A regional freight operator supplies mines and pumping stations up to 400 km from its base. When a pump or crusher stops, the spare now goes by road for a day or by chartered aircraft. The operator needs a fixed-wing unmanned cargo aircraft that carries dense machine spares out and comes home the same day without refuelling.

The strips are level, compacted gravel, with rain, dust and grit. They keep pump petrol but have only small generators. Two people bring the aircraft by van, join it with hand tools and load it through an opening well away from the propeller. It flies by autopilot, with a pilot on the radio who can take over or stop the engine. At base it stands in an existing shelter.

The maker builds light aircraft and ground equipment. It has machining, welding, sheet work, printing, joinery and plastics forming, and buys castings, mouldings, coatings, electronics and stock sections of metal, timber and composite. It does no composite lay-up.

| Need | Target or limit |
|---|---|
| Aircraft a year | 40 |
| Payload | 75 kg |
| Crate for the full payload | 400 × 280 × 200 mm |
| Endurance | 8 h |
| Distance without refuelling | 800 km |
| Take-off mass | at most 250 kg |
| Span, for the shelter door | at most 7.2 m |
| Longest item in the van | at most 3.2 m |
| Manoeuvre load | 3.8 g |
| Landing load on the main wheels | 2 g |
| Tip-back angle on the ground, any loading | at least 15° |
| Loss of one flight battery or one data line | roll and pitch control remain |

The designer's answer:

**Eight hours in the air**

800 km in 8 h needs 28 m/s. I plan on 35 m/s, to leave room for headwind. With a lift-to-drag ratio of 11, 230 kg needs 2,256 / 11 = 205 N, or 7.2 kW in the air and about 10 kW at the shaft. Batteries lose at once: 82 kWh at 0.2 kWh/kg is over 400 kg. A two-stroke at 0.5 kg/kWh burns about 41 kg in 8 h. A 72 litre tank holds 53 kg.

My budget is 97 kg empty, 75 kg of cargo and 53 kg of petrol, 225 kg in all. I size the structure for 230 kg and make that the operating limit.

The engine is a bought 550 cc flat twin, 27 kW at 5,000 rpm, driving a 965 mm propeller directly. That takes 52 N m, which is the engine's peak, and the tips run at 253 m/s. A reducer would allow a larger propeller, but adds mass behind the wing, where I can least use it.

**Where the heavy things go**

An engine in the nose would balance easily, but it puts the propeller beside the loading crew and takes the bay's place. I put it behind the pod. A single tail boom would then run through the propeller, so two booms stand 970 mm either side of the centreline, about 450 mm clear of the blade tips. They carry an inverted-V tail with a flat top. Two surfaces do both pitch and yaw; an elevator and a rudder on each of two upright fins would need a third servo.

I measure y forward from the wing's trailing edge at the booms. In flight the centre of gravity must lie between y 400 and 690. The tank therefore sits under the wing, and the bay starts at the bulkhead, y 803. The rated load's centre may lie no further forward than y 1,050. The crate stands against the tie-rod ends at about y 828, so its centre is at 1,028. It enters through a 320 × 666 mm deck opening, 1.6 m ahead of the propeller, and slides aft.

The rear engine has to be paid for in the nose. The batteries, the starter controller and 3.7 kg of stainless plates, three of 20 mm, sit there. The plates are austenitic, because the compass is above them.

**A wing that fits the van**

Two half wings with a joiner would exceed 3.2 m, so there are three panels. The span is 6.5 m, which leaves 350 mm a side at the shelter door, and the area is about 4.3 m².

Without lay-up, I let spars and tubes carry the bending. The formed ABS skins give the shape and take much of the twist; the wing's stiffness against it has to be worked out before release. At 3.8 g, lift less the wing's own weight is 3.73 kN a side, acting 1.26 m outboard of its lug: 4.7 kN m. The spar caps are bought carbon strips, 40 × 3 mm, with centres 91 mm apart. They see 4,700 / 0.091 / 120 = 430 MPa, less than half of what pultruded strip bears.

A 60 × 55 mm carbon tube reaches 445 mm into each panel at a joint. The outer panel gives it about 2.4 kN m, or 385 MPa. Two 12 mm pins locate the joint, and an M5 screw crosses each. The sleeves would overload the 9 mm plywood web in shear, so doublers and blocks stand beside them. The centre wing hangs on two pins and two M10 rear bolts. The frame that holds these bolts is an arch of 9 mm plywood, which alone has little reserve at 3.8 g, so a 2 mm sheet of 7075 is bonded to its front. At 71 GPa against about 8, the sheet is as stiff as 18 mm of plywood and leaves the frame's own 9 mm a third of the load.

For the booms I assume 950 N of tail load. Each takes 475 N at 1.76 m, or 840 N m: at most 230 MPa in its 58 × 55 mm carbon tube, and about 220 MPa beside a bolt hole of the 7075 spigot inside. The spigots are ground 0.1 mm under the bore, so a boom slides on by hand.

**Gravel under the wheels**

Telescopic struts on the main wheels would put more sliding bushes in the grit. I use plain sprung legs of 7075 tube, 40 mm outside and 28 mm inside. At 2 g each wheel carries 2,256 N, 598 mm from the first leg block. That is 1,350 N m on 4,720 mm³, or 285 MPa. Two plywood plates hold the blocks, and cheeks and tie rods lead the load to the wing frame and bulkhead. All wheels run on sealed 6004 bearings. The nose leg has a coil spring and 40 mm of travel.

**Moving the surfaces**

A ruddervator is 640 × 150 mm. At 50 m/s and full travel I expect about 6.6 N m at its hinge. At that angle the 44 mm servo arm and 60 mm horn reduce it to 4.4 N m, and the servo is rated at 6. The ailerons need slightly less. Each servo has its own gears and bearings. Its 11 N m peak puts 250 to 360 N in a pushrod, depending on the arm's angle.

Steering while standing is harder. With 444 N on the nose wheel, I estimate 5.3 N m at the same type of servo, still to be tried on gravel. The throttle has a small 1 N m servo, still to be tried against the carburettor's spring.

**Making forty a year**

Pod, wing and tail skins are vacuum-formed, so every shell is split where it can leave its mould. Forty sets don't repay injection tools of this size. Frames, ribs and webs are laser-cut plywood with 0.15 mm of play in their slots, so they locate one another for bonding. The booms' fairings are blown, and the polyethylene tank is rotomoulded. Legs, feet, wing lugs and boom spigots are 7075, metal blocks and wheel spacers 6061, and axles and wing pins alloy steel.

**Wires and petrol**

Two 7.4 V packs feed the servo rail through separate diodes. Two data pairs each serve one aileron and the opposite ruddervator. A relay and an outside switch lie in series with the ignition; opening either stops the engine and leaves the controls alive. The pilot's radio acts through the autopilot, whose failure would shut the pilot out; a bypass must be added, and the radio's reach worked out. The harness runs over the tank and along the wing, and its plugs at the wing, boom and tail joints mate as the joints slide home.

A wall separates the tank bay from the ignition, and the bay drains through the belly. Fuel hoses bend on a radius of about 30 mm.

**Joining and service**

Frames, keels and tank go together first, then the lower shell, gear, nose equipment and deck. At the strip the crew bolts on the centre wing, booms, tail and outer wings. Whether two people can lift each part is still to be worked out from its mass. The avionics tray lifts out through the nose opening, and screwed covers reach the firewall equipment and surface servos. The tank is closed in for good; replacing it means cutting the pod open.

**Check against the brief**

- Forty a year: the processes suit it; cost not worked out.
- Payload, 75 kg: met in floor space; the balance is to be tested by weighing. With the load at y 1,050 and a dry tank I estimate the centre of gravity at y 684, only 6 mm inside the limit, so the load must be dense and strapped aft. A full tank without cargo gives y 406, just as close to the aft limit.
- Crate: met; 280 × 400 mm passes the opening, and its 200 mm height fits under the filler pipe, which leaves about 290 mm.
- 8 h and 800 km: to be tested. The drag and fuel figures are assumptions. Climb and reserve have to be added to the 41 kg.
- Take-off mass: met, at my 230 kg limit against 250 kg. Piece by piece the empty mass adds up to about 112 kg, 15 over budget. Full cargo then leaves 43 kg of petrol, just above the estimated need.
- Span: met, 6.5 m of 7.2 m.
- Longest item: met, 2.9 m of 3.2 m, for the pod with its engine.
- 3.8 g: to be tested. The caps have reserve; the joiners' 385 MPa must be checked against the tube maker's strength figure. The rear frame has reserve only with its facing. It holds the wing's rear bolts, so the faced frame must bear 1.5 × 3.8 = 5.7 g in a load test before release. The facing's 0.18 kg sits aft, where the balance has little room, but moves the centre of gravity by less than 1 mm.
- 2 g landing: to be tested. The legs hold, at 285 MPa against a yield of about 500, but the plywood gear plates have little reserve. Facing them is the first remedy.
- Rain, dust and grit: not shown. The engine has an air filter, but the hatch has no seal and the plywood no varnish; both must be added.
- Tip-back: missed. I estimate 21° loaded, 8° empty and 6° with a full tank and no cargo. The propeller touches at 17°, so a tail pushed down too far ends in a blade strike; skids under the tail roots, not drawn yet, must touch first. For 15° the axles must go at least 126 mm further aft, because a dropping tail can hit whoever stands beneath it. This raises the loaded nose wheel's share from 20 to 26%, which takes a steering servo rated above 7 N m and more pull from the ruddervators to lift the nose at take-off. It also shifts weight aft and lengthens the legs' lever, so that pull, balance, legs and gear plates have to be worked out again.
- One battery or data line lost: without one battery every surface still answers, without one data line an aileron and a ruddervator do; handling to be tested. The distribution board itself remains a single point of failure. It must become two separately fused boards, each fed by both packs and feeding the autopilot and one data pair's surfaces; their room on the tray has to be worked out. So do fuses that open before a pack's own protection does, or a short circuit on one board could take both packs from the other.

I haven't yet put the changes to gear and board, the skids, the radio's bypass, the hatch seal and the varnish into the model that follows. All of them hold up its release. The mass they add, and the petrol for climb and reserve, come off the 2 kg that full cargo leaves to spare; if that is too little, the empty mass must fall.

design.py (build123d, millimetres) builds the pieces and their assembly, and ends with product, the parts list, where each made piece names the folder of its shop programs. Its other words: bodies: what moves as one, the first standing still; joins: how the copies of a body hold; joints: a tree, each at 0 in the pose drawn; stops: copies that meet at the end of a range; loops: pins that close a linkage; rolls: how it runs on the floor; springs: their two ends; cables: drawn only; order: each copy with the way it comes from, and how far; show: about six seconds of the product at work; along: threaded on before the wire is fixed; carries: the load of its use; yearly: how many are made in a year; spec: the ratings, loads, sizes and flows of such a product; drives: what moves each axis; tools: tool points with their payload; balances: it walks, flies, swims or balances. Part 1 of 5:

FILE: design.py
import functools
import math
from bisect import bisect
from contextlib import contextmanager
from itertools import accumulate

from build123d import *

# x runs to the right wing, y forward from the wing's trailing edge at the booms, z up from the runway.

# ---------------------------------------------------------------- sizes
WING_WALL, POD_WALL = {1: 1.6, -1: 1.15}, {1: 1.6, -1: 2.9}  # upper (1) and lower (-1) shell
TAIL_WALL, HATCH_WALL, BOOM_WALL = 0.9, 1.4, 0.5
PANEL_WALL = 0.7  # the sloping tail panels
PANEL_GAP = {1: (0.7, 0.7), -1: (0.7, 1.3)}  # their seams to the flat top and to the root
BOND = 0.1  # glue line between a shell and its frames
SEAM = 0.15  # a shell is trimmed so far short of a butt seam, where a bead of glue closes it
TRIM_R = 4.5  # inside corners of routed outlines
LEDGE, RUN_OUT = 16, 16  # depth of a mould's flange under its parting; how far a mould runs past its piece

SLOT = 0.15  # play of slotted plywood joints
PILOT = 2.2  # for tapping screws 2.9
TEE_NUTS = {3: (4, 3.5, 10, 1), 5: (6.5, 4, 17, 1.2), 8: (10, 8, 22, 1.5)}  # by thread: diameter and length of the barrel, and of the flange
PITCH = {3: 0.5, 4: 0.7, 5: 0.8, 6: 1, 8: 1.25, 10: 1.5, 12: 1.75}  # ISO 261

# Wing, in its own frame: y along the chord, z = 0 on the chord plane. Sections are those of the skins' inner faces.
WING_Z, INCIDENCE = 932, 2.5
WING_THICK, WING_CAMBER, NOSE = 0.132, 0.025, 0.008  # the nose runs out with draft over this share of the chord
ROOT_X, ROOT_LE, ROOT_TE = 130, 776, -26
JOINT_X, JOINT_LE, JOINT_TE = 1030, 730, 0
PANEL_X, PANEL_LE, PANEL_TE = 3040, 602, 90
TRAILING = 3  # bonded flange behind the sections
BEAK = 58  # the leading edge's point over the pod
TIP = [(3070, 0, 598, 91.5), (3100, 0, 590, 93), (3128, -0.5, 574, 94), (3152, -6, 547, 94), (3175, -18, 502, 92),
       (3195, -31, 437, 87), (3213, -44, 347, 80), (3229, -56, 247, 71), (3242, -66, 157, 62), (3256, -77, 62, 50)]  # x, droop, leading and trailing edge
HALF_SPAN = 3250
SPAR_Y, REAR_SPAR_Y, MAIN_WEB, WEB, SPAR_MID = 500, 150, 9, 6, 17
CENTRE_CAP, OUTER_CAP, CAP_WIDTH, OUTER_CAP_WIDTH = 3, 2, 40, 25  # carbon strips: 430 MPa at the root under 3.8 g and 230 kg
NOTCH = 12  # a rib crosses the web in a notch no deeper than this
CENTRE_RIBS = {"Root rib": (115.5, 9), "Centre rib": (350, 4), "Sleeve rib": (590, 4), "Stub rib": (905, 4), "End rib": (JOINT_X - 5.5, 6)}  # x, thickness
OUTER_RIBS = {"Joint rib": (JOINT_X + 3.5, 6), "Wing rib A": (1250, 4), "Wing rib B": (1475, 4), "Wing rib C": (1720, 3), "Wing rib D": (1960, 4),
              "Wing rib E": (2250, 3), "Wing rib F": (2830, 3), "Tip rib": (2990, 4)}
JOINER_D, JOINER_LENGTH, SLEEVE_D, SLEEVE_LENGTH, JOINER_Y = 60, 890, 63, 450, 460
WEB_END, WEB_START, SLEEVE_FROM = JOINT_X - 8.5, JOINT_X + 6.5, JOINT_X - 2.5 - SLEEVE_LENGTH
SLEEVE_BLOCK = (18, 42, -24, 57)  # thickness, reach behind the joiner, bottom, top; a stack at each end of a sleeve leads its load into the web
# Along each sleeve a doubler runs unbroken between the caps. The joiner's 8.3 kN at 3.8 g give 4.4 MPa at a notch and 3.7 MPa in the bond of a cap.
CENTRE_DOUBLER, OUTER_DOUBLER = (8, 540, WEB_END, 2), (9, WEB_START, 1525, 1)  # thickness, from, to, layers
JOINT_PINS, PIN_Z, PIN_LOCK = (242, 636), 14, 21  # y of the two pins at a wing joint; a screw crosses each so far from the rib
PIN_D, PIN_PLAY, LOCK_PILOT, LOCK_SEAT = 12, 0.2, 18, 11  # as much play as the joiner has; a lock block's pilot in its rib, and its screw's seat
WIRE_Y, PLUG_Z = 365, 0  # the cables' way through the ribs
COUPLING = (16, 20, 4.5, 14)  # blind-mate plugs and sockets: body, collar, the collar's height, the body's length
LUG_X, LUG_THICK, LUG_PIN_Z, LUG_BOLTS, LUG_PACKER = 160, 12, -66, (-5, 38), 9
LUG_BACKING = 3  # a plate behind the web, under the nuts of a lug's bolts
PACKER_FOOT, PACKER_WAIST = (78, 4), (44, 18)  # a lug's packers: width, and distance from the caps, of their feet and their waist
LUG_Y = SPAR_Y + MAIN_WEB / 2 + 2 * LUG_PACKER + LUG_THICK / 2
PIN_BUSH_Y = LUG_Y + LUG_THICK / 2 + 3.5  # 1 clear of the pin's collar: the rear bolts alone place the wing fore and aft
PIN_DOUBLER, DOUBLER_BOLTS = (60, 26, 98, 3), (-44, -82)  # on both faces of the wing frame: width, height over and under the pin, thickness
WING_BOLT_X, WING_BOLT_Y, WING_SEAT_Z = 151, 75, -13
FRAME_FACING = 2  # aluminium sheet on the front of the frame that holds the rear bolts; it leaves the plywood a third of the load
BOLT_BLOCK, BOLT_TENON = (40, -2, 10), (75, 115)  # under each rear bolt: rear end, underside, top; its tenons, from and to
BOLT_RIB_X, BOLT_RIB = 2 * WING_BOLT_X - CENTRE_RIBS["Root rib"][0], CENTRE_RIBS["Root rib"][1]  # the bolt stands midway between this rib and the root rib
AILERON_X, AILERON = 2546, (1150, 108, 32, 6)  # length, chord, depth at the hinge, ribs

# Control linkage, in the frame of a hinge: x along it, y toward the servo, the horn on -z
HINGE_DEPTH, HINGE_SHARES, SURFACE_SKIN, SURFACE_SPAR = 6, (-0.42, -0.14, 0.14, 0.42), 0.5, (15, 4)  # the spar's distance behind the hinge, its thickness
HINGE_BLOCK, EDGE_STRIP = (26, 15, 12), (9, 24)  # behind each hinge's shank; the strip that closes a surface, from its trailing edge
SERVO_Y, SERVO_Z, SERVO_SEAT, ARM, ARM_SCREW, HORN, HORN_THICK = 150, -12, -21.5, 44, -12.5, 60, 3
SERVO, SMALL_SERVO = (64, 30, 42, 17, 74, 17, 8), (40, 20, 28, 10, 49, 10, 6)  # length, width, depth, offset of the shaft, hole pattern, shaft
SERVO_HEXAGON, SERVO_SHAFT, NUT_BAR = 7, 20, (8, 27, 6)  # across the flats of the output, its length; the tapped bars behind the wall
SERVO_HATCH = (-19, 62, 100, 216)  # x0, x1, y0, y1
BALL_WIDTH, LINK_LENGTH, ROD_GRIP = 9, 22, 11
TRAVELS = {"aileron": ([-20, 15], [-28, 21]), "ruddervator": ([-25, 25], [-35, 35]), "steering": ([-30, 30], [-43, 43]), "throttle": ([-37.5, 37.5], [-37.5, 37.5])}

# Booms, in the wing's frame. Rows: y, half width, bottom, top, fullness, widest line.
BOOM_X, BOOM_FRONT, BOOM_REAR = 970, -45, -1553
STUB = [(-62, 57, -54, 104, 2.6, 0), (-1, 57, -53, 104, 2.6, 0), (100, 55, -50, 104, 2.6, 0), (250, 48, -40, 96, 2.5, 0), (380, 36, -24, 82, 2.3, 0), (480, 20, -12, 54, 2.2, 0)]
BOOM = [(BOOM_REAR, 35, 72, 192, 2.6, 132), (-800, 46, 9, 148, 2.6, 66), (BOOM_FRONT, 57, -54, 104, 2.6, 0)]
STUB_BLEND = 9
# A level carbon tube runs through each boom and slides on a spigot at either end; the shell only fairs it.
BOOM_Z, BOOM_TUBE, BOOM_SPAN, SPIGOT_PLAY = 985, (58, 55), (-1561.5, -41.5), 0.1  # over the runway; outside and bore
SPIGOT_D, SPIGOT_BORE, SPIGOT_SPAN = BOOM_TUBE[1] - SPIGOT_PLAY, 51, (-360, 414)
BOOM_BOLTS, BOOM_GRIP, BOOM_FITTING, BOOM_WIRE = (-80, -130), 134, 18, (16, 925)
TAIL_SPIGOT_BORE, TAIL_SPIGOT_SPAN, TAIL_BOLTS, TAIL_WIRE_Z, SADDLE = 52.6, (-1860, -1375), (-1525, -1400), 1032, 1
STUB_FRAMES, STUB_FRAME, BOOM_FRAMES, ROOT_FRAME_Y = (-36.5, 409.5), 9, (-53, -1550), -1565
BOOM_RIB, BOOM_TENONS = 6, (((897, 915), (935, 962)), ((937, 962),))  # the ribs beside a spigot, and their tenons in the rear and the front frame
BOOM_RIB_X = SPIGOT_D / 2 + BOND + BOOM_RIB / 2

# Tail
TAIL_Z, TAIL_FLAT, TAIL_SLOPE, TAIL_BEND_R = 1646, 392, 39.5, 110
TAIL_LE, TAIL_CHORD, TAIL_SWEEP, TAIL_THICK = -1668, 594, 48, 0.10
FIN_Z = 1110  # where a tail panel stands on its root
RUDDERVATOR_X, RUDDERVATOR = 368, (640, 150, 31.5, 4)
TAIL_ROOT = [(-2226, 948, 1062, 7), (-2130, 946, 1064, 17), (-2000, 944, 1066, 27), (-1820, 940, 1064, 35), (-1680, 938, 1060, 35.5), (-1540, 936, 1056, 35)]  # y, bottom, top, half width
TAIL_WIRE_Y, TAIL_JOINERS, TAIL_JOINER_LENGTH = -1765, ((25, -1867), (16, -2050)), 520
TAIL_RIB_X = 250  # the flat top has skins of its own up to this rib
SLOPE_RIBS = {"Upper tail rib": 60, "Lower tail rib": 676}
STRIP, STRIP_Y, STRIP_SCREWS = (470, 28, 2), -1837, (45, 125, 205)
TAIL_WEB, TAIL_NOTCH_Z, TAIL_COLLAR = 2.5, 19, 9
TAIL_SPAR_Y = STRIP_Y - 10 - TAIL_WEB / 2

# Pod
FIREWALL_Y, NOSE_Y, WAIST_Z, DECK_Z = -238, 2184, 820, 920
SHIELD = 0.4  # stainless sheet on the firewall
SHIELD_Y = FIREWALL_Y + 1 - SHIELD
FIREWALL_WINDOW = (100, 620, 745)  # in the plywood alone, between the lower isolators; the steel shuts it: half width, bottom, top
BELLY_Z, BELLY_SLOPE = 555, 0.036  # the belly falls toward the nose
POD_PLAN = [(FIREWALL_Y, 226), (100, 240), (450, 251), (800, 260), (1100, 268), (1400, 274), (1650, 270), (1800, 255), (1910, 229),
            (2000, 194), (2077, 151), (2133, 104), (2171, 52), (NOSE_Y, 0)]  # y, half width at the waist
HATCH_Y = 985  # seam between the hatch and the filler fairing
CANOPY = [(790, 186, 955), (900, 193, 980), (1000, 199, 1000), (1300, 210, 1030), (1480, 209, 1038), (2140, 207, 1040)]  # y, half width, top
FILLER_Y, HATCH_SCREW = 885, (181, 1045)
CARGO_DOOR, NOSE_DOOR, CARGO_FLOOR = (160, 1022, 1688), (112, 1738, 2000), 9  # half width, from, to; thickness
BULKHEAD_Y, CARGO_FRAME_Y, NOSE_FRAME_Y, KEEL_X, FLOOR_Z, NOSE_FLOOR_Z, LONGERON = 803, 1380, 1703, 85, 566, 612, (22, 6)
# In flight the centre of gravity must lie between y = 400 and 690: heavy cargo is strapped against the bulkhead, the tank lies under the wing.
CARGO_Y = 1050  # the rated load's centre at its furthest forward
# Trim weights are bolted into the tip of the nose for good: they hold the nose wheel down when the bay is empty.
WEIGHT, WEIGHTS, WEIGHT_R, WEIGHT_BOLT, WEIGHT_HOLE = (72, 2002, 2060, 20), 3, 20, (45, 2030), 20  # half width, from, to, thickness; their number, front corners, bolts, hole for the pitot's hose
TANK, TANK_STEP, TANK_WALL, STRAPS = (204, -22, BULKHEAD_Y - 10, 570, 852), (522, 709), 3, (160, 375)  # half width, from, to, bottom, top; 72 litres
BED_RISE, CRADLE, CRADLE_LAP, TANK_WALL_Y = 7, 9, 8, TANK[1] - 9  # the tank lies on three cradles and falls forward with the belly; a sealed wall shuts its bay
OUTLET, VENT, SENDER, INLET, PICK_UP = (85, 455), (-95, 215), (70, 325), (0, 440), TANK[4] - TANK[3] - TANK_WALL - 6  # all in the tank's top
SUMP, VENT_OUT, SCUPPER_OUT = (0, 735), (-214, 480), (-210, 818)  # the drain at its lowest end; where the vent and the filler's overflow leave the belly
NECK_D, NECK_TOP, FILLER_BORE, FILLER_HOLE, FILLER_SCREWS_R, SCUPPER_X = 58, 955, 42, 70, 44, -31.5  # under the cap
ELBOW, HOSE_D = (38, 32, 24, 28, 55), 46  # the filler hose and its elbows: outside, bore, bend radius, rise, run
BEAD_R, BEAD_DEPTH, BEADS = 45, 5, (100, 275, 410, 625)  # stiffen the flats of the tank
DECK_OPENINGS = ((110, 135, 490), (165, 565, 680))  # under the wing, for the tank's fittings and the legs' screws: half width, from, to
DECK_COVER, COVER_OPENING, COVER_SCREWS = (176, FIREWALL_Y + 2, -46, 2), (150, -213, -68), ((163, -210), (163, -60))  # behind the wing: half width, from, to, thickness
PLUG_Y, PLUG_PITCH, PLUG_D, SWITCH_Y = 1645, 52, 22, 1590  # arming and master plugs and the ignition switch, in the belly far from propeller and tank
TRUNK = (-70, 884)  # x and z of the harness over the tank
SILL_Z = DECK_Z - POD_WALL[1] - BOND - 2

# Equipment: size, and its two coordinates on its frame, floor or tray
IGNITION, STARTER_BOX, FUEL_FILTER = ((90, 60, 28), 0, 790), ((110, 70, 35), 0, 730), ((56, 26, 24), 135, 800)
AUTOPILOT, RADIO, RECEIVER, GNSS = ((94, 44, 32), -34, 1870), ((70, 40, 16), -44, 1940), ((48, 26, 15), 58, 1870), ((56, 56, 16), 48, 1940)
FUSE_HOLDER, CHARGER = ((56, 26, 22), 42, 1735), ((50, 30, 15), -42, 1735)
HEADER = ((140, 88, 56), 0, -157)  # feeds the engine for minutes while the pick-up is in air
BATTERIES = [((45, 140, 70), -112, 1810), ((45, 140, 70), -162, 1810), ((181, 77, 167), 0, 1938)]
TRAY, TRAY_OPENING, TRAY_SCREWS = (109, 1741, 1997), (94, 1749, 1986), ((101, 1790), (101, 1950))  # it lifts out through the nose door, and the batteries after it
BOARD, BOARD_Y, BOARD_HOLES = (184, 90, 1.6), 1795, [*((x, y) for x in (-87, 87) for y in (-40, 40)), (-5, -26)]  # the fifth post stands among the fuses
SERVO_LINES = {name: 20 * k - 76 for k, name in enumerate(("R_AILERON", "L_TAIL", "BRAKES", "STARTER", "L_AILERON", "R_TAIL", "ENGINE", "NOSE"))}  # x of each line's fuse and socket
BATTERY_PLUGS, AUTOPILOT_PLUG, IGNITION_PLUG = ((-22, 20), (18, 20)), (-43, 37), (69, 16)  # on the board

# Engine, along y at the crankshaft's height
CRANK_Z, PROP_Y, PROP_D, PROP_ANGLE, PROP_PITCH, PROP_HUB, PROP_BOLTS_R = 788, -652, 965, 47, 660, 50, 32
ENGINE_RPM = 5000  # where the propeller takes all the torque and the ignition limits: 253 m/s at the wooden tips
CYLINDERS, ENGINE_Y, ENGINE_BOLTS, ISOLATORS, ISOLATOR_LENGTH = (-516, -480), -400, 58, (153, 80), 30
CARB_Y, CARB_Z, THROTTLE_ARM, THROTTLE_DROP, BRACKET = -350, 950, 22, 62, 4
EXHAUST = (122, 14, 59)  # each port: out from the crankshaft, behind its cylinder's axis, under it
AIR_BOX_Y, LEAD_HOLE, FUEL_HOLE, LOOM_HOLE = -172, (120, 897), (88, 778), (-40, 873)
HOSE_BEND = 32  # the fuel hoses' smallest radius

# Gear. Both main legs lie in one plane through the axles, which leans forward.
AXLE_Y, WHEEL_X, MAIN_TYRE, NOSE_TYRE, HUB = 330, 700, (286, 80, 150), (250, 70, 130), 52  # tyres: diameter, width, rim
GEAR_LEAN, LEG_ANGLE, LEG_D, LEG_END, LEG_LENGTH = 29, 55.5, 40, (630, 100), 872
FOOT_X, FOOT_THICK, DISC_X, DISC_D, DISC_BOLTS_R = (616, 640), 50, 648, 110, 28
LEG_BLOCKS, LEG_BLOCK, LEG_BOLTS, LEG_PLAY = (752, 856), (75, 52, 25), 29, 0.1  # places along the leg, size; the blocks are bonded and bolted up on a mandrel
# Cheeks, tenoned at both ends and drawn together by tie rods, carry the gear's pitching moment to wing frame and bulkhead: 3.2 kN each at 2 g.
CHEEK_X, CHEEK, GEAR_PLATE_SPAN = 95, 12, {1: (630, 862), -1: (660, 862)}
GEAR_TENONS, FRAME_TENONS, BULKHEAD_TENONS = ((690, 726), (746, 782)), ((-215, -175), (-140, -100)), ((735, 775), (805, 845))
TIE_X, TIE_Z, TIE_LENGTH, TIE_WASHER = 112, (730, 866), 290, (22, 6.6, 2)
NOSE_GEAR_Y, TRAIL, STROKE, STRUT_D, STRUT_SPAN, SLEEVE_SPAN, STEERING_Z, CROWN = 1830, 30, 40, 20, (262, 690), (492, 680), 628, (100, 40, 30)
STEERING_SLOT, STEERING_BORE, FORK_BOLTS, SLEEVE_BOLTS = 32, 44.1, (-12, 12), [(x, y) for x in (-25, 25) for y in (-25, 25)]
SLEEVE_HOLE, SLEEVE_PLATE = 44.8, (NOSE_FRAME_Y + 4, 1885, 518, 9)  # the plate that steadies the sleeve's foot: from, to, underside, thickness
SPRING_D, SPRING_WIRE, SPRING_SPAN = 32, 5, (STRUT_SPAN[0] + CROWN[2], SLEEVE_SPAN[0] - 3)
LEG_SOCKET, LEG_PINS = 55, (28, LEG_BLOCKS[1])
STRUT_PLAY, STEERING_PIN = 0.07, (6, 55, 5, 9.5)  # before its chrome, in bushes that are reamed in line; shoulder and thread of the pin
SPACER, MAIN_SPACER, NOSE_SPACER, BEARING_SPACER = (26, 20.1), WHEEL_X - HUB / 2 - FOOT_X[1], (CROWN[0] - HUB) / 2, HUB - 24
THRUST_WASHER, AXLE_WASHER = (40, STRUT_D + 0.3, SLEEVE_SPAN[0] - SPRING_SPAN[1]), 4


# ---------------------------------------------------------------- frames and sculpted forms
def sin(degrees):
    return math.sin(math.radians(degrees))


def cos(degrees):
    return math.cos(math.radians(degrees))


def tan(degrees):
    return math.tan(math.radians(degrees))


def frame(origin, z, x):
    return Plane(origin, x_dir=x, z_dir=z).location


X, Y, Z = Vector(1, 0, 0), Vector(0, 1, 0), Vector(0, 0, 1)
WING = Location((0, 0, WING_Z), (INCIDENCE, 0, 0))
PANEL = Location((TAIL_FLAT, 0, TAIL_Z), (0, TAIL_SLOPE, 0))  # the right tail panel: x down its slope, z out of its upper face
BELLY_TILT = math.degrees(math.atan(BELLY_SLOPE))
BED = Location((0, 0, TANK[3] + BED_RISE), (-BELLY_TILT, 0, 0)) * Pos(0, 0, -TANK[3])  # the tank, its floor and its straps
GEAR = frame((0, AXLE_Y, MAIN_TYRE[0] / 2), (0, -cos(GEAR_LEAN), sin(GEAR_LEAN)), X)  # y up the legs' plane
LEG = frame((*LEG_END, 0), (-cos(LEG_ANGLE), sin(LEG_ANGLE), 0), (sin(LEG_ANGLE), cos(LEG_ANGLE), 0))  # the right leg in that plane, z along it
SLOPE_START = TAIL_BEND_R * tan(TAIL_SLOPE / 2)
SLOPE_END = (BOOM_X - TAIL_FLAT) / cos(TAIL_SLOPE) - TAIL_BEND_R * tan(45 - TAIL_SLOPE / 2)
FIN_LE = TAIL_LE + TAIL_SWEEP
CHORD_STEPS = [k / 22 * math.hypot(k / 22, 0.08) / math.hypot(1, 0.08) for k in range(23)]


def upright(y):
    """A plate across the aircraft: its x to the right, its y up."""
    return frame((0, y, 0), -Y, X)


def lengthwise(x):
    """A plate along the aircraft: its x forward, its y up."""
    return frame((x, 0, 0), X, Y)


def left(at, own="x"):
    """The place on the left that mirrors at, for a piece that is its own image along that axis of its own."""
    plane, image = Plane(at), lambda v: Vector(-v.X, v.Y, v.Z)
    return frame(image(plane.origin), image(plane.z_dir) * (-1 if own == "z" else 1), image(plane.x_dir) * (-1 if own == "x" else 1))


def spline(points):
    return Edge.make_spline(points, parameters=list(range(len(points))))


def closed(curve, *corners):
    """A spline through the points of curve, and straight lines from its end through the corners back to its start."""
    path = [curve[-1], *corners, curve[0]]
    return Wire([spline(curve), *(Edge.make_line(a, b) for a, b in zip(path, path[1:]))])


def lofted(wires, breaks):
    """One solid, straight or smoothly lofted from one of the wires in breaks to the next."""
    lofts = [Solid.make_loft(wires[a:b + 1], ruled=b == a + 1) for a, b in zip(breaks, breaks[1:])]
    walls = [f for solid in lofts for f in solid.faces()[:-2]]
    return Solid(Shell([*walls, lofts[0].faces()[-2], lofts[-1].faces()[-1]])).fix()


def height(s, side, thick, camber, nose=NOSE):
    """NACA four-digit ordinate at the chord fraction s, as a share of the chord."""
    root = s * math.sqrt(math.hypot(1, nose) / math.hypot(s, nose))
    half = 5 * thick * (0.2969 * root - 0.126 * s - 0.3516 * s**2 + 0.2843 * s**3 - 0.1036 * s**4)
    return max(half + side * camber * (1 - ((s - 0.4) / (0.4 if s < 0.4 else 0.6)) ** 2), 0)


def station(x, z, le, te, turn=0, beak=0, thick=WING_THICK, camber=WING_CAMBER, deep=False, nose=NOSE):
    """One aerofoil section: its origin, its normal, and the (y, height) of its upper (1) and lower (-1) face."""
    size = JOINT_LE - JOINT_TE if deep else le - te  # the centre panel is of one depth throughout
    faces = {side: [(le - (le - te) * s + beak * max(1 - s / 0.3, 0) ** 2, size * height(s, side, thick, camber, nose)) for s in CHORD_STEPS] for side in (1, -1)}
    return Vector(x, 0, z), Vector(sin(turn), 0, cos(turn)), faces


def foil_points(at, side):
    return [at[0] + Y * y + at[1] * side * h for y, h in at[2][side]]


def grown(stations, k, side, wall, flat=True):
    """Section k's points, moved out by the wall along the surface's normal; flat keeps them in the section's plane."""
    here, near = foil_points(stations[k], side), (stations[max(k - 1, 0)], stations[min(k + 1, len(stations) - 1)])
    span, points = Y.cross(stations[k][1]), []
    for i, (p, a, b) in enumerate(zip(here, *(foil_points(s, side) for s in near))):
        chordwise = -Y if i == len(here) - 1 else here[i + 1] - here[max(i - 1, 0)]
        normal = (chordwise.cross(b - a) * side).normalized()
        if flat:
            normal -= span * normal.dot(span)
        points.append(p + normal * (wall / normal.length**2))
    return points


def foil_body(stations, breaks, side, wall, reach):
    """Half of a wing or tail: the mould (wall 0) or the skin's outer face, with a flange that reaches aft to y = reach."""
    wires = []
    for k, at in enumerate(stations):
        curve, down = grown(stations, k, side, wall, k in breaks), at[1] * -side * (wall + 3 if wall else LEDGE)
        rear, nose = curve[-1] + Y * (reach - curve[-1].Y), curve[0] - curve[1]
        front = curve[0] + (down if wall else nose * (LEDGE**2 / nose.dot(down)))
        wires.append(closed(curve, rear, rear + down, front))
    return lofted(wires, breaks)


def wing_edges(x, panel=None):
    """Leading and trailing edge at x, of the centre (0) or the outer (1) panel."""
    corners = ((ROOT_X, ROOT_LE, ROOT_TE), (JOINT_X, JOINT_LE, JOINT_TE), (PANEL_X, PANEL_LE, PANEL_TE))
    (x0, le0, te0), (x1, le1, te1) = corners[int(x >= JOINT_X) if panel is None else panel:][:2]
    t = (max(x, ROOT_X) - x0) / (x1 - x0)
    return le0 + (le1 - le0) * t, te0 + (te1 - te0) * t


def wing_z(x, y, side):
    """Height of the inner face of the wing's upper (1) or lower (-1) skin."""
    le, te = wing_edges(abs(x))
    return side * min(le - te, JOINT_LE - JOINT_TE) * height((le - y) / (le - te), side, WING_THICK, WING_CAMBER)


def centre_stations(over=0):
    middle = [station(ROOT_X * k / 5, 0, ROOT_LE, ROOT_TE, beak=BEAK * cos(18 * k) ** 4, deep=True) for k in range(-5, 6)]
    edges = wing_edges(JOINT_X + over, 0)
    return [station(-JOINT_X - over, 0, *edges, deep=True), *middle, station(JOINT_X + over, 0, *edges, deep=True)], [0, 1, 11, 12]


def outer_stations(over=0):
    """The swept tip takes a sharper nose, so that it keeps its draft."""
    tip = [station(x, z, le, te, nose=NOSE * (41 - 40 * (le - te) / (PANEL_LE - PANEL_TE))) for x, z, le, te in even([(PANEL_X, 0, PANEL_LE, PANEL_TE), *TIP], 30)]
    return [station(JOINT_X - over, 0, *wing_edges(JOINT_X - over, 1)), *tip], [0, 1, len(tip)]


def tail_station(x, z, turn, le, thick=TAIL_THICK):
    return station(x, z, le, le - TAIL_CHORD, turn, thick=thick, camber=0)


def tail_end(end, past=0, thick=TAIL_THICK):
    """The section at the seam to the top skin (0) or on the tail root (1), in the panel's frame; past moves it further out."""
    at = (PANEL.inverse() * Pos(((TAIL_RIB_X - past, 0, TAIL_Z), (BOOM_X, 0, FIN_Z - past))[end])).position
    return tail_station(at.X, at.Z, 90 * end - TAIL_SLOPE, (TAIL_LE, FIN_LE)[end], thick)


def tail_stations():
    upper = [tail_station(SLOPE_START + TAIL_BEND_R * sin(a), TAIL_BEND_R * (cos(a) - 1), a, TAIL_LE) for a in (TAIL_SLOPE * (k / 4 - 1) for k in range(5))]
    lower = [tail_station(SLOPE_END + TAIL_BEND_R * sin(a), TAIL_BEND_R * (cos(a) - 1), a, FIN_LE) for a in ((90 - TAIL_SLOPE) * k / 4 for k in range(5))]
    return [tail_end(0, 90, 0.01), tail_end(0, 20), *upper, *lower, tail_end(1, 20), tail_end(1, 90, 0.01)], [0, 1, 2, 6, 7, 11, 12, 13]


def tail_le(x):
    """Leading edge of the sloping panel at x."""
    return TAIL_LE + TAIL_SWEEP * min(max((x - SLOPE_START) / (SLOPE_END - SLOPE_START), 0), 1)


def tail_half_depth(x, y):
    return TAIL_CHORD * height((tail_le(x) - y) / TAIL_CHORD, 1, TAIL_THICK, 0)


def quadrant(half, high, n):
    """Close points on a quarter oval with 3 degrees of draft, from its widest line to its crown; n is 2 for an ellipse, more for a fuller one."""
    lean, points = min(tan(3) * abs(high), 0.6 * half), []
    for k in range(601):
        radius = (cos(k * 0.15) ** n + sin(k * 0.15) ** n) ** (-1 / n)
        points.append(((half - lean * radius * sin(k * 0.15)) * radius * cos(k * 0.15), high * radius * sin(k * 0.15)))
    return points


def evenly(points, count):
    """count + 1 points at equal steps along a run of vectors."""
    run = [0, *accumulate((b - a).length for a, b in zip(points, points[1:]))]
    spots = [(bisect(run, s := run[-1] * k / count) - 1, s) for k in range(count)]
    return [points[i] + (points[i + 1] - points[i]) * ((s - run[i]) / (run[i + 1] - run[i])) for i, s in spots] + [points[-1]]


def oval(x, y0, y1, z0, z1, n, mid, side):
    """The outline across X at x: y0 to y1 wide at height mid, z0 to z1 high; side 1 or -1 keeps its upper or lower half."""
    y, half, edges = (y0 + y1) / 2, (y1 - y0) / 2, []
    for high in (z1 - mid, z0 - mid):
        quarter = evenly([Vector(*p) for p in quadrant(half, high, n)[::6]], 6)
        points = [Vector(x, y + k * p.X, mid + p.Y) for k, run in ((1, quarter), (-1, quarter[-2::-1])) for p in run]
        ways = [Vector(0, -min(tan(3) * abs(high), 0.6 * half), k * high).normalized() * (points[1] - points[0]).length for k in (1, -1)]
        edges.append(Edge.make_spline(points, ways, parameters=list(range(13)), scale=False))
    return Wire([edges[side < 0], Edge.make_line((x, y0, mid), (x, y1, mid))] if side else edges)


def rounded(row, depth, how):
    """Rows that close an end over depth: a "dome", or a barrel about "z"."""
    x, y0, y1, z0, z1, n, mid = row
    y, rows = (y0 + y1) / 2, []
    for f in (0.12, 0.2, 0.3, 0.4, 0.5, 0.6, 0.7, 0.8, 0.87, 0.93, 0.97, 0.99, 1):
        fz = f if how == "dome" else 1 - (1 - f) ** 4 * 1.3
        rows.append((x + depth * (1 - math.sqrt(1 - f * f)), y + (y0 - y) * f, y + (y1 - y) * f, mid + (z0 - mid) * fz, mid + (z1 - mid) * fz, n, mid))
    return rows


def even(rows, count):
    """Rows at even steps, on curves that pass through the given ones and never overshoot them."""
    steps = [math.hypot(b[0] - a[0], max(abs(v - u) for u, v in zip(a[1:5], b[1:5]))) for a, b in zip(rows, rows[1:])]
    rates = [[(v - u) / h for u, v in zip(a, b)] for a, b, h in zip(rows, rows[1:], steps)]
    slopes = [rates[0], *([2 * p * q / (p + q) if p * q > 0 else 0 for p, q in zip(a, b)] for a, b in zip(rates, rates[1:])), rates[-1]]
    out = []
    for i in range(count):
        s, k = i * sum(steps) / (count - 1), 0
        while k < len(steps) - 1 and s > steps[k]:
            s, k = s - steps[k], k + 1
        t, h = s / steps[k], steps[k]
        out.append([(1 + 2 * t) * (1 - t) ** 2 * a + t * (1 - t) ** 2 * h * p + t * t * (3 - 2 * t) * b + t * t * (t - 1) * h * q for a, b, p, q in zip(rows[k], rows[k + 1], slopes[k], slopes[k + 1])])
    return out


def body(rows, wall=0.0, start=None, end=None, side=0, past=0, dip=0, count=12, at=Plane.XY):
    """A smooth solid along X through rows (x, y0, y1, z0, z1, n, mid); with wall, the room inside it. start and end (depth, how) round an end;
    an open end runs on by past. side 1 or -1 keeps what lies above or below mid, and dip more."""
    if wall:
        slope = lambda k, i: (rows[min(k + 1, len(rows) - 1)][i] - rows[max(k - 1, 0)][i]) / (rows[min(k + 1, len(rows) - 1)][0] - rows[max(k - 1, 0)][0])
        rows = [(r[0], *(r[i] + wall * math.hypot(1, slope(k, i)) * (1 if i % 2 else -1) for i in range(1, 5)), *r[5:]) for k, r in enumerate(rows)]
    rows = [(*r[:6], r[6] - side * dip) for r in rows]
    for way, how in ((1, start), (-1, end)):
        first, rest = (rows[0], rows[1:]) if way > 0 else (rows[-1], rows[-2::-1])
        share = 0 if how else past / abs(rest[0][0] - first[0])
        first = (first[0] + way * wall, *first[1:]) if how else tuple(a + (a - b) * share for a, b in zip(first, rest[0]))
        rows = ((rounded(first, way * (how[0] - wall), how[1]) if how else [first]) + rest)[::way]
    return Solid.make_loft([at * oval(*r, side) for r in even(rows, count)])


def along_y(x=0):
    return Plane((x, 0, 0), x_dir=Y, z_dir=Z)


def boom_rows(rows):
    return [(y, -w, w, z0, z1, n, mid) for y, w, z0, z1, n, mid in rows]


def stub_body(x, side, wall):
    """The fairing that carries a boom, with a blend at each foot that runs into the wing's skin; with wall, its inner face."""
    wires, run_in = [], Vector(cos(15), -sin(15))
    for y, half, low, high, n, _ in (STUB[0], *even(STUB[1:], 14)):
        top = high if side > 0 else -low
        base = min(side * wing_z(x, max(y, wing_edges(abs(x))[1]), side) + WING_WALL[side], top - 2.5)
        fine = [Vector(*p) for p in quadrant(half, top, n)]
        normals = [Z.cross(b - a).normalized() * -1 for a, b in zip(fine, fine[2:])] + [Y]
        foot = next(k for k, (p, normal) in enumerate(zip(fine[1:], normals)) if p.Y + STUB_BLEND * (normal.Y - run_in.X) > base)
        face = [p - normal * wall for p, normal in zip(fine[1:], normals)][foot:]
        centre, radius, toe = face[0] + normals[foot] * (STUB_BLEND + wall), STUB_BLEND + wall, Z.cross(run_in)
        arc = [face[0], centre - (normals[foot] + toe).normalized() * radius, centre - toe * radius]
        place = lambda p, k: Vector(x + k * p.X, y, side * p.Y)
        crown = evenly(face, 7)
        crown = [place(p, 1) for p in crown] + [place(p, -1) for p in crown[-2::-1]]
        ends = [place(arc[2] + run_in * 7, k) for k in (1, -1)]
        ways = [Vector(-normals[foot].Y, 0, k * side * normals[foot].X) * (crown[1] - crown[0]).length for k in (1, -1)]
        wires.append(Wire([Edge.make_line(ends[0], place(arc[2], 1)), Edge.make_three_point_arc(*(place(p, 1) for p in arc[::-1])),
                           Edge.make_spline(crown, ways, parameters=list(range(len(crown))), scale=False),
                           Edge.make_three_point_arc(*(place(p, -1) for p in arc)), Edge.make_line(place(arc[2], -1), ends[1]), Edge.make_line(ends[1], ends[0])]))
    return lofted(wires, [0, 1, len(wires) - 1])


@functools.cache
def boom_body(wall, past=0):
    return body(boom_rows(BOOM), wall, past=past, count=5, at=along_y())


@functools.cache
def tail_root_body(wall, side=1, dip=0):
    return body([(y, z0, z1, -w, w, 2.6, 0) for y, z0, z1, w in TAIL_ROOT], wall, start=(25, "z"), side=side, past=5 * bool(wall), dip=dip, count=40)


@functools.cache
def canopy_body(wall):
    """Hatch and filler fairing as one dome, its rim a little under the deck."""
    rows = [(y, -w, w, DECK_Z - 50, top, 1.9, DECK_Z) for y, w, top in CANOPY]
    return body(rows, wall, start=(60, "dome"), end=(540, "dome"), side=1, dip=6.1 if wall else 6, count=50, at=along_y())


def waterline(side, f):
    """The pod's outline at the share f of the way from its waist to the deck (1) or the belly (-1)."""
    corner = 1 - math.sqrt(1 - f ** (2.5 if side > 0 else 7))
    width, nose = (1 - 0.025 * f - 0.17 * corner, 5 * f + 28 * corner) if side > 0 else (1 - 0.06 * f - 0.3 * corner, 15 * f + 400 * (1 - math.sqrt(1 - f * f)))
    half = [(w * width, y - nose * (y - FIREWALL_Y) / (NOSE_Y - FIREWALL_Y)) for y, w in POD_PLAN]
    return half + [(-x, y) for x, y in half[-2::-1]]


def level_z(side, f, y):
    return WAIST_Z + f * (DECK_Z - WAIST_Z if side > 0 else BELLY_Z - BELLY_SLOPE * (y - FIREWALL_Y) - WAIST_Z)


@functools.cache
def hull_body(side, wall):
    """The pod above (1) or below (-1) its waist, lofted through waterlines; with wall, the room inside, which runs past waist and firewall."""
    levels = [sin(88.5 * k / 13) for k in range(14)]
    top = levels[-1]
    grid = [[Vector(x, y, level_z(side, f / top, y)) for x, y in waterline(side, f)] for f in levels]
    steps = [0, *accumulate((b - a).length for a, b in zip(grid[0], grid[0][1:]))]
    wires = []
    for k, (f, line) in enumerate(zip(levels, grid)):
        below, above, last = grid[max(k - 1, 0)], grid[min(k + 1, len(grid) - 1)], len(line) - 1
        runs = [(line[min(i + 1, last)] - line[max(i - 1, 0)]).normalized() for i in range(len(line))]
        normals = [(run.cross(b - a) * side).normalized() for run, a, b in zip(runs, below, above)]
        sink = wall * (1 if k == len(levels) - 1 else abs(normals[2].Z)) if k else 6 * bool(wall)
        points = []
        for i, (p, n) in enumerate(zip(line, normals)):
            flat = Vector(n.X, n.Y, 0)
            p = p - flat * ((wall - sink * abs(n.Z)) / flat.length**2)
            y = FIREWALL_Y - 16 * bool(wall) if i in (0, last) else p.Y
            points.append(Vector(p.X - 0.04 * (p.Y - y) * math.copysign(1, p.X), y, level_z(side, f / top, y) - side * sink))
        wires.append(Wire([Edge.make_spline(points, parameters=steps), Edge.make_line(points[-1], points[0])]))
    return Solid.make_loft(wires)


def beside(points, by):
    """A run of (x, y) points, moved to its left."""
    near = [(Vector(points[max(k - 1, 0)]), Vector(points[min(k + 1, len(points) - 1)])) for k in range(len(points))]
    return [Vector(p) + Z.cross((b - a).normalized()) * by for p, (a, b) in zip(points, near)]


def cut_through(solid, at, z=0):
    """The section of a solid, z above the plane at, in that plane's coordinates."""
    return ((at * Pos(0, 0, z)).inverse() * solid).intersect(Face.make_rect(9000, 9000)).faces()[0]


@functools.cache
def pod_room(side):
    return hull_body(side, POD_WALL[side] + BOND).split(Plane.XY.offset(WAIST_Z), Keep.TOP if side > 0 else Keep.BOTTOM)


def pod_section(at, z, shrink=0.0):
    """The outline of a frame that stands across the pod, and the point where it meets the waist."""
    sides = []
    for side in (-1, 1):
        edge = max(cut_through(pod_room(side), at, z).edges(), key=lambda e: e.position_at(0.5).X)
        sides.append(sorted((edge.position_at(k / 16) for k in range(17)), key=lambda p: p.Y))
    waist = sides[0][-1]
    lower, upper = ([p + Y * shrink * (waist.Y - p.Y) / abs(waist.Y - run[end].Y) for p in run] for run, end in zip(sides, (0, -1)))
    halves = [[Vector(k * p.X, p.Y) for p in run] for k in (1, -1) for run in (lower, [waist, *upper[1:]])]
    ends = [Edge.make_line(halves[0][0], halves[2][0]), Edge.make_line(halves[1][-1], halves[3][-1])]
    return Face(Wire([*map(spline, halves), *ends])), waist


def belly_z(y):
    """Underside of the keels and frames."""
    return level_z(-1, 1, y) + POD_WALL[-1] + BOND


def rib_section(first, second, at, z):
    """The outline of a rib, z above the plane at, in a straight-tapered panel between two stations."""
    runs = []
    for side in (1, -1):
        ends = [[((at * Pos(0, 0, z)).inverse() * Pos(p)).position for p in grown([first, second], k, side, -BOND)] for k in (0, 1)]
        runs.append([a + (b - a) * (a.Z / (a.Z - b.Z)) for a, b in zip(*ends)][1:-1])
    return Face(Wire([*map(spline, runs), *(Edge.make_line(runs[0][k], runs[1][k]) for k in (0, -1))]))


def spar_z(x, side):
    """Outer face of the upper (1) or lower (-1) spar cap. A cap is straight and touches the skin at its ends; thickened epoxy fills the rest."""
    room = lambda at, width: min(side * wing_z(at, SPAR_Y + k * width / 2, side) for k in (1, -1)) - 0.02
    if x < JOINT_X:
        return side * min(room(0, CAP_WIDTH), room(JOINT_X, CAP_WIDTH))
    root, tip = room(JOINT_X, OUTER_CAP_WIDTH), room(PANEL_X, OUTER_CAP_WIDTH)
    return side * (root + (tip - root) * (x - JOINT_X) / (PANEL_X - JOINT_X))


def hinge_frame(x, te, depth, surface, sweep):
    """A control surface's hinge in its panel, and the slope of the surface's upper face."""
    y = te - TRAILING + surface[1]
    return Location((x, y, depth(y) - HINGE_DEPTH), (0, 0, sweep)), math.degrees(math.atan((depth(y) - SURFACE_SKIN) / surface[1]))


WING_SWEEP = math.degrees(math.atan((PANEL_TE - JOINT_TE) / (PANEL_X - JOINT_X)))
AILERON_HINGE, AILERON_SLOPE = hinge_frame(AILERON_X, wing_edges(AILERON_X)[1], lambda y: wing_z(AILERON_X, y, 1) + WING_WALL[1], AILERON, WING_SWEEP)
TAIL_HINGE, RUDDERVATOR_SLOPE = hinge_frame(RUDDERVATOR_X, tail_le(RUDDERVATOR_X) - TAIL_CHORD, lambda y: tail_half_depth(RUDDERVATOR_X, y) + TAIL_WALL,
                                            RUDDERVATOR, math.degrees(math.atan(TAIL_SWEEP / (SLOPE_END - SLOPE_START))))


def point(at, *xyz):
    return (at * Pos(*xyz)).position


def way(at, direction):
    return point(at, *direction) - at.position


def hatch_seat(hinge, lower_z):
    """The plane of a servo hatch's frame on the lower skin, in the hinge's frame."""
    x0, x1, y0, y1 = SERVO_HATCH
    a, b, c = (Vector(x, y, lower_z(*tuple(point(hinge, x, y, 0))[:2]) - hinge.position.Z + BOND) for x, y in ((x0, y0 - 10), (x1 + 10, y0 - 10), (x0, y1 + 10)))
    return frame(a, (b - a).cross(c - a), b - a) * Pos(-x0, 10 - y0, 0)


AILERON_SEAT = hatch_seat(AILERON_HINGE, lambda x, y: wing_z(x, y, -1))
TAIL_SEAT = hatch_seat(TAIL_HINGE, lambda x, y: -tail_half_depth(x, y))
WING_FRAME, REAR_FRAME = WING * upright(PIN_BUSH_Y + 1.5 + PIN_DOUBLER[3] + 4.5), WING * upright(WING_BOLT_Y + 17)
REAR_FACING = REAR_FRAME * Pos(0, 0, -4.5 - FRAME_FACING / 2)
CRADLES = {"Rear cradle": REAR_FRAME * Pos(0, 0, CRADLE), "Middle cradle": WING * upright(300), "Front cradle": WING_FRAME * Pos(0, 0, CRADLE)}
GEAR_PLATE_Z = LEG_BLOCK[1] / 2 + 6
NOSE_HINGE = frame((0, NOSE_GEAR_Y, NOSE_FLOOR_Z - SERVO_SEAT), Y, Z)
CRANK = frame((0, 0, CRANK_Z), -Y, X)  # z aft along the crankshaft


# ---------------------------------------------------------------- features that many pieces share
def holes(d, *places):
    with Locations(*places):
        Circle(d / 2, mode=Mode.SUBTRACT)


def window(x0, x1, y0, y1, r=0, mode=Mode.SUBTRACT):
    with Locations(((x0 + x1) / 2, (y0 + y1) / 2)):
        RectangleRounded(abs(x1 - x0), abs(y1 - y0), r, mode=mode) if r else Rectangle(abs(x1 - x0), abs(y1 - y0), mode=mode)


def polygon(*corners, mode=Mode.ADD):
    add(upward(Wire.make_polygon([Vector(c) for c in corners])), mode=mode)


def upward(wire):
    face = Face(wire)
    return face if face.normal_at().Z > 0 else -face


def paired(*places):
    """Each (x, y), and its image on the left."""
    return [(k * x, y) for x, y in places for k in (1, -1)]


def circle_of(count, radius, start=0):
    return [(radius * cos(start + 360 * k / count), radius * sin(start + 360 * k / count)) for k in range(count)]


def drill(d, start, direction, depth):
    add(Solid.make_cylinder(d / 2, depth, Plane(start, z_dir=direction)), mode=Mode.SUBTRACT)


def rod(d, start, end):
    add(Solid.make_cylinder(d / 2, (Vector(end) - Vector(start)).length, Plane(start, z_dir=Vector(end) - Vector(start))))


def block(x0, x1, y0, y1, z0, z1, r=0, mode=Mode.ADD):
    box = Solid.make_box(x1 - x0, y1 - y0, z1 - z0, Plane((x0, y0, z0)))
    add(box.fillet(r, box.edges().filter_by(Axis.Z)) if r else box, mode=mode)


def hexagon(across, z0, z1, mode=Mode.ADD):
    add(Solid.extrude(Face(Wire.make_polygon([(x, y, z0) for x, y in circle_of(6, across / 2 / cos(30))])), (0, 0, z1 - z0)), mode=mode)


def plate(outline, thickness, *cross_holes):
    """A flat piece, its middle on z = 0; cross_holes are drilled in its edge."""
    with BuildPart() as piece:
        extrude(outline.sketch.moved(Pos(0, 0, -thickness / 2)), thickness, dir=Z)
        for hole in cross_holes:
            drill(*hole)
    return piece.part


def turned(profile, *cross_holes):
    """A piece revolved about z from (radius, z) points."""
    with BuildPart() as piece:
        with BuildSketch(Plane.XZ):
            polygon(*profile)
        revolve(axis=Axis.Z)
        for hole in cross_holes:
            drill(*hole)
    return piece.part


def tube(d, bore, length, *cross_holes):
    return turned([(bore / 2, 0), (d / 2, 0), (d / 2, length), (bore / 2, length)], *cross_holes)


def mirrored(part, about=Plane.YZ):
    with BuildPart() as piece:
        add(part.mirror(about))
    return piece.part


def shell(outer, mould, outline=None, drilled=()):
    """A formed skin: what lies between the outer face and the mould, trimmed along z to the outline."""
    with BuildPart() as piece:
        add(outer.cut(mould))
        if outline:
            extrude(outline.moved(Pos(0, 0, -500)), 1700, dir=Z, mode=Mode.INTERSECT)
        for hole in drilled:
            drill(*hole)
    return piece.part


# ---------------------------------------------------------------- shells
def control_cutouts(hinge, surface, side):
    """The gap for a control surface, and in a lower skin the servo's hatch."""
    flat = Location((hinge.position.X, hinge.position.Y), hinge.orientation.Z)
    with BuildSketch() as cutouts:
        window(-surface[0] / 2 - 3, surface[0] / 2 + 3, -300, 2, TRIM_R, Mode.ADD)
        if side < 0:
            window(*SERVO_HATCH, 8, Mode.ADD)
    return cutouts.sketch.moved(flat)

def centre_skin_outline(side):
    lip, stub = -SEAM, BOOM_X - STUB[0][1] - STUB_BLEND - 2
    nose = beside([(s[0].X, s[2][1][0][0]) for s in centre_stations()[0][1:-1]], lip)
    rear = [(JOINT_X, JOINT_LE + lip), (JOINT_X, BOOM_FRONT + 0.5), (stub, BOOM_FRONT + 0.5), (stub, wing_edges(stub)[1] - TRAILING), (ROOT_X, ROOT_TE - TRAILING)]
    with BuildSketch() as outline:
        add(upward(closed(nose, *map(Vector, rear), *(Vector(-x, y) for x, y in rear[::-1]))))
        fillet([v for v in outline.vertices() if abs(abs(v.X) - stub) < 1 and v.Y > BOOM_FRONT + 5], 12)
        holes(53 if side > 0 else 22, *paired((WING_BOLT_X, WING_BOLT_Y)))
        if side < 0:
            window(-95, 95, WIRE_Y - 45, WIRE_Y + 45, 20)  # for a hand at the plugs
            for k in (1, -1):
                window(k * LUG_X - 26, k * LUG_X + 26, LUG_Y - LUG_THICK / 2 - 2, LUG_Y + LUG_THICK / 2 + 2, TRIM_R)
    return outline.sketch


def centre_mould(side, wall=0):
    stubs = [stub_body(k * BOOM_X, side, WING_WALL[side] - wall) for k in (1, -1)]
    return foil_body(*centre_stations(RUN_OUT + 2 * bool(wall)), side, wall, BOOM_FRONT - 30 - wall).fuse(*stubs)


def make_centre_skin(side):
    return shell(centre_mould(side, WING_WALL[side]), centre_mould(side), centre_skin_outline(side))


def wing_skin_outline(side):
    lip, stations = -SEAM, outer_stations()[0][1:]
    front = beside([(s[0].X, s[2][1][0][0]) for s in stations], lip)
    rear = [Vector(s[0].X, s[2][1][-1][0] - TRAILING) for s in stations]
    root = [Vector(JOINT_X + 0.5, JOINT_TE - TRAILING), Vector(JOINT_X + 0.5, JOINT_LE + lip)]
    lines = [(front[-1], rear[-1]), (rear[0], root[0]), root, (root[1], front[0])]
    with BuildSketch() as outline:
        add(upward(Wire([spline(front), spline(rear), *(Edge.make_line(*ends) for ends in lines)])))
        window(HALF_SPAN, HALF_SPAN + 50, 0, 200)
        add(control_cutouts(AILERON_HINGE, AILERON, side), mode=Mode.SUBTRACT)
    return outline.sketch


def wing_mould(side, wall=0):
    stations, breaks = outer_stations(1 if wall else RUN_OUT)
    return foil_body(stations, breaks, side, wall, JOINT_TE - (12 if wall else 30))


LOCK_HOLES = [(12, (JOINT_X - 2.5 + PIN_LOCK, y, 60), -Z, 24) for y in JOINT_PINS]


@functools.cache
def make_wing_skin(side):
    return shell(wing_mould(side, WING_WALL[side]), wing_mould(side), wing_skin_outline(side), LOCK_HOLES if side > 0 else ())


def tail_skin_outline(side):
    seam, foot = ([Vector(p.X, p.Y) for p in grown([tail_end(end, -PANEL_GAP[side][end]), tail_end(end, 10 * end - 5)], 0, side, PANEL_WALL / 2)] for end in (0, 1))
    bends = (SLOPE_START, SLOPE_END)
    seam, foot = ([Vector(run[1].X + (run[0].X - run[1].X) * (le - SEAM - run[1].Y) / (run[0].Y - run[1].Y), le - SEAM), *run[1:]] for run, le in ((seam, TAIL_LE), (foot, FIN_LE)))
    front = [seam[0], *(Vector(x, tail_le(x) - SEAM) for x in bends), foot[0]]
    rear = [seam[-1], seam[-1] - Y * TRAILING, *(Vector(x, tail_le(x) - TAIL_CHORD - TRAILING) for x in bends), foot[-1] - Y * TRAILING, foot[-1]]
    with BuildSketch() as outline:
        add(upward(Wire([spline(seam), spline(foot), *(Edge.make_line(a, b) for run in (front, rear) for a, b in zip(run, run[1:]))])))
        add(control_cutouts(TAIL_HINGE, RUDDERVATOR, side), mode=Mode.SUBTRACT)
    return outline.sketch


def tail_mould(side, wall=0):
    stations, breaks = tail_stations()
    if wall:
        return foil_body([tail_end(0, 8), *stations[2:-2], tail_end(1, 8)], [k - 1 for k in breaks[1:-1]], side, wall, TAIL_LE - TAIL_CHORD - 12)
    return foil_body(stations, breaks, side, 0, TAIL_LE - TAIL_CHORD - 30)


STRIP_Z = TAIL_Z + tail_half_depth(0, TAIL_LE - 0.3 * TAIL_CHORD) + TAIL_WALL + BOND
STRIP_HOLES = [(5, (x - TAIL_RIB_X / 2, STRIP_Y, STRIP_Z - TAIL_Z + 2), -Z, 8) for x in STRIP_SCREWS]


@functools.cache
def make_tail_skin(side):
    return shell(tail_mould(side, PANEL_WALL), tail_mould(side), tail_skin_outline(side))


def top_skin_mould(side, wall=0):
    over = 1 if wall else RUN_OUT
    return foil_body([tail_station(k * (TAIL_RIB_X / 2 + over), 0, 0, TAIL_LE) for k in (-1, 1)], [0, 1], side, wall, TAIL_LE - TAIL_CHORD - 10 - over)


def make_top_skin(side):
    """The flat top's skin, from the centre seam to the first rib."""
    with BuildSketch() as outline:
        window(0.3 - TAIL_RIB_X / 2, TAIL_RIB_X / 2 - 0.3, TAIL_LE - TAIL_CHORD - TRAILING, TAIL_LE - SEAM, mode=Mode.ADD)
    return shell(top_skin_mould(side, TAIL_WALL), top_skin_mould(side), outline.sketch, STRIP_HOLES if side > 0 else ())


def tail_root_outline():
    """Seen from the side: x forward, y up."""
    low, high = (point(WING, 0, BOOM_REAR - 0.5, z) for z in (BOOM[0][2] - 30, BOOM[0][3] + 30))
    rear, lip = TAIL_ROOT[0][0] - 2, TAIL_WALL + 1
    seam = lambda z: (low.Y + (high.Y - low.Y) * (z - low.Z) / (high.Z - low.Z), z)
    bottom = [Vector(y, z - 1.5) for y, z, _, _ in TAIL_ROOT[1:-1]]
    corners = [seam(TAIL_ROOT[-1][2] + 2.5), (FIN_LE + lip, TAIL_ROOT[-2][2] + 1), (FIN_LE + lip, FIN_Z), (FIN_LE - TAIL_CHORD - TRAILING, FIN_Z), (rear, TAIL_ROOT[0][2] - 6), (rear, TAIL_ROOT[0][1] - 1.5)]
    with BuildSketch() as outline:
        add(upward(closed([*bottom, Vector(seam(TAIL_ROOT[-1][1] - 1.2))], *map(Vector, corners))))
        fillet(outline.vertices().sort_by_distance(corners[1])[0], 10)
        fillet(outline.vertices().sort_by_distance(corners[-1])[0], 14)
    return outline.sketch


def tail_root_mould(wall=0):
    more = 0 if wall else 2
    fin = foil_body([station(x, -0.1, FIN_LE, FIN_LE - TAIL_CHORD, thick=TAIL_THICK, camber=0) for x in (-FIN_Z - 2 - 5 * more, -1010)], [0, 1], 1, wall, FIN_LE - TAIL_CHORD - 5 - more)
    flange = Solid.make_box(730 + 9 * more, 190 + 9 * more, wall + 6 + 6 * more, Plane((-2250 - 4 * more, 925 - 4 * more, -6 - 6 * more)))
    return flange.fuse(Rot(0, 0, -90) * fin, tail_root_body(TAIL_WALL - wall, 1, 2 if wall else 2.1))


@functools.cache
def make_tail_root_shell():
    return shell(tail_root_mould(TAIL_WALL), tail_root_mould(), tail_root_outline())


def boom_extent(at, z=0):
    return cut_through(boom_body(BOOM_WALL + BOND, 2), at, z).bounding_box()


def boom_plane(y):
    """A frame square to the boom's tube, in the boom's coordinates."""
    return WING.inverse() * upright(y)


def bolt_seats(y):
    """The flats for the nut and the head of a front boom bolt."""
    top = BOOM[2][3] + (BOOM[1][3] - BOOM[2][3]) * (y - BOOM_FRONT) / (BOOM[1][0] - BOOM_FRONT)
    high = round(point(WING, 0, y, top).Z - 11)
    return high - BOOM_GRIP, high


def boom_holes():
    """Room for the heads and nuts of the through bolts."""
    front = [(d, (0, y, seat + 25 * k), Z * -k, 30) for y in BOOM_BOLTS for seat, d, k in zip(bolt_seats(y), (22, 18), (-1, 1))]
    rear = [(18, (45 * k, y, BOOM_Z), X * -k, 25) for y in TAIL_BOLTS for k in (1, -1)]
    return [(d, point(WING.inverse(), *at), way(WING.inverse(), along), depth) for d, at, along, depth in front + rear]


def make_boom():
    return shell(boom_body(0), boom_body(BOOM_WALL, 2), drilled=boom_holes())


def deck_openings():
    with BuildSketch() as openings:
        for half, y0, y1 in (CARGO_DOOR, NOSE_DOOR):
            window(-half, half, y0, y1, 30, Mode.ADD)
    return openings.sketch


AIR_BOX_SCREWS = paired((60, AIR_BOX_Y - 35), (60, AIR_BOX_Y + 35))
FILLER_SCREWS = [(x, FILLER_Y + y) for x, y in circle_of(4, FILLER_SCREWS_R, 45)]
BELLY = Location((0, FIREWALL_Y, BELLY_Z), (180 - BELLY_TILT, 0, 0))  # z out of the belly, y aft
SWITCH = BELLY * Pos(0, FIREWALL_Y - SWITCH_Y)
*MASTER_PLUGS, ARMING_PLUG = (BELLY * Pos(k * PLUG_PITCH, FIREWALL_Y - PLUG_Y) for k in (-1, 0, 1))


def upper_shell_outline():
    with BuildSketch() as outline:
        window(-300, 300, FIREWALL_Y - 20, NOSE_Y + 20, mode=Mode.ADD)
        add(deck_openings(), mode=Mode.SUBTRACT)
        holes(FILLER_HOLE, (0, FILLER_Y))
        for half, y0, y1 in (*DECK_OPENINGS, COVER_OPENING):
            window(-half, half, y0, y1, 20)
        for k in (1, -1):
            window(k * LUG_X - 26, k * LUG_X + 26, LUG_Y - 72, LUG_Y + 12, TRIM_R)
            window(k * WING_BOLT_X - 31, k * WING_BOLT_X + 31, WING_BOLT_Y - 15, WING_BOLT_Y + 16, TRIM_R)
    return outline.sketch


DECK_HOLES = [(d, (*at, DECK_Z + 1), -Z, 5) for d, places in ((5.5, paired(HATCH_SCREW)), (3.4, paired(*COVER_SCREWS) + FILLER_SCREWS)) for at in places]
LEG_HOLES = [(LEG_D + 3, point(at, 0, 0, 615), way(at, Z), 105) for at in (GEAR * LEG, left(GEAR * LEG))]
BRAKE_HOLES = [(6, point(at, -LEG_D / 2 - 12.5, 0, 610), way(at, Z), 45) for at in (GEAR * LEG, left(GEAR * LEG, "y"))]
PITOT_Y = 2030
PANEL_HOLES = [(d, point(at, 0, 0, 1), way(at, -Z), 6) for d, at in ((6.1, SWITCH), *((PLUG_D + 0.5, at) for at in (*MASTER_PLUGS, ARMING_PLUG)))]
DRAINS = [(20, (SUMP[0], SUMP[1])), (8, (0, TANK_WALL_Y - 12)), *((8, at) for at in paired((130, BULKHEAD_Y - 14))), (14, VENT_OUT), (7, SCUPPER_OUT)]
DRAIN_HOLES = [(d, (*at, level_z(-1, 1, at[1]) - 5), Z, 50) for d, at in DRAINS]
BELLY_HOLES = [*LEG_HOLES, *BRAKE_HOLES, *PANEL_HOLES, *DRAIN_HOLES, (50, (0, NOSE_GEAR_Y, 470), Z, 40), (12, (0, PITOT_Y, 520), Z, 75)]


def make_pod_upper_shell():
    return shell(hull_body(1, 0).split(Plane.XY.offset(WAIST_Z + SEAM)), hull_body(1, POD_WALL[1]), upper_shell_outline(), DECK_HOLES)


def make_pod_lower_shell():
    return shell(hull_body(-1, 0), hull_body(-1, POD_WALL[-1]), drilled=BELLY_HOLES)


def canopy(y0, y1, gap, *drilled):
    with BuildPart() as piece:
        add(canopy_body(0).cut(canopy_body(HATCH_WALL)))
        block(-300, 300, y0, y1, DECK_Z + gap, DECK_Z + 200, mode=Mode.INTERSECT)
        for hole in drilled:
            drill(*hole)
    return piece.part


HATCH_HOLES = [(11, (*at, DECK_Z + 60), -Z, 48) for at in paired(HATCH_SCREW)]
FILLER_HOLES = [(72, (0, FILLER_Y, DECK_Z + 100), -Z, 90)]


def make_hatch():
    return canopy(HATCH_Y + 0.5, NOSE_Y, 0.3, *HATCH_HOLES)


def make_filler_fairing():
    return canopy(0, HATCH_Y - 0.5, BOND, *FILLER_HOLES)


def tank_body(wall=0):
    """The tank, its front stepped down to pass under the wing and gear frames; with wall, the room inside."""
    (half, y0, y1, z0, z1), (step, low) = TANK, TANK_STEP
    with BuildPart() as tank:
        with BuildSketch(Plane.YZ) as side:
            window(y0 + wall, y1 - wall, z0 + wall, z1 - wall, mode=Mode.ADD)
            window(step - wall, y1 + 10, low - wall, z1 + 10)
            nook, *corners = side.vertices().sort_by_distance((step, low))
            fillet(corners, 45 - wall)
            fillet(side.vertices().sort_by_distance(nook)[0], 20 + wall)
        extrude(amount=half - wall, both=True)
        fillet([e for f in tank.faces().filter_by(Axis.X) for e in f.edges()], 40 - wall)
        lift = BEAD_R - BEAD_DEPTH
        for y, z in (*((y, z0 - lift) for y in BEADS), *((y, z1 + lift) for y in BEADS[:2]), (BEADS[-1], low + lift)):
            drill(2 * (BEAD_R + wall), (-half, y, z), X, 2 * half)
    return tank.part


FILLER_RUN = point(BED, 0, INLET[1] + ELBOW[4], TANK[4] + ELBOW[3]), Vector(0, FILLER_Y - ELBOW[4], SILL_Z - 2 - ELBOW[3])  # the ends of the filler hose
TANK_FITTINGS = {"Fuel outlet": (14, OUTLET), "Tank vent": (20, VENT), "Level sender": (24, SENDER), "Tank inlet": (HOSE_D, INLET)}
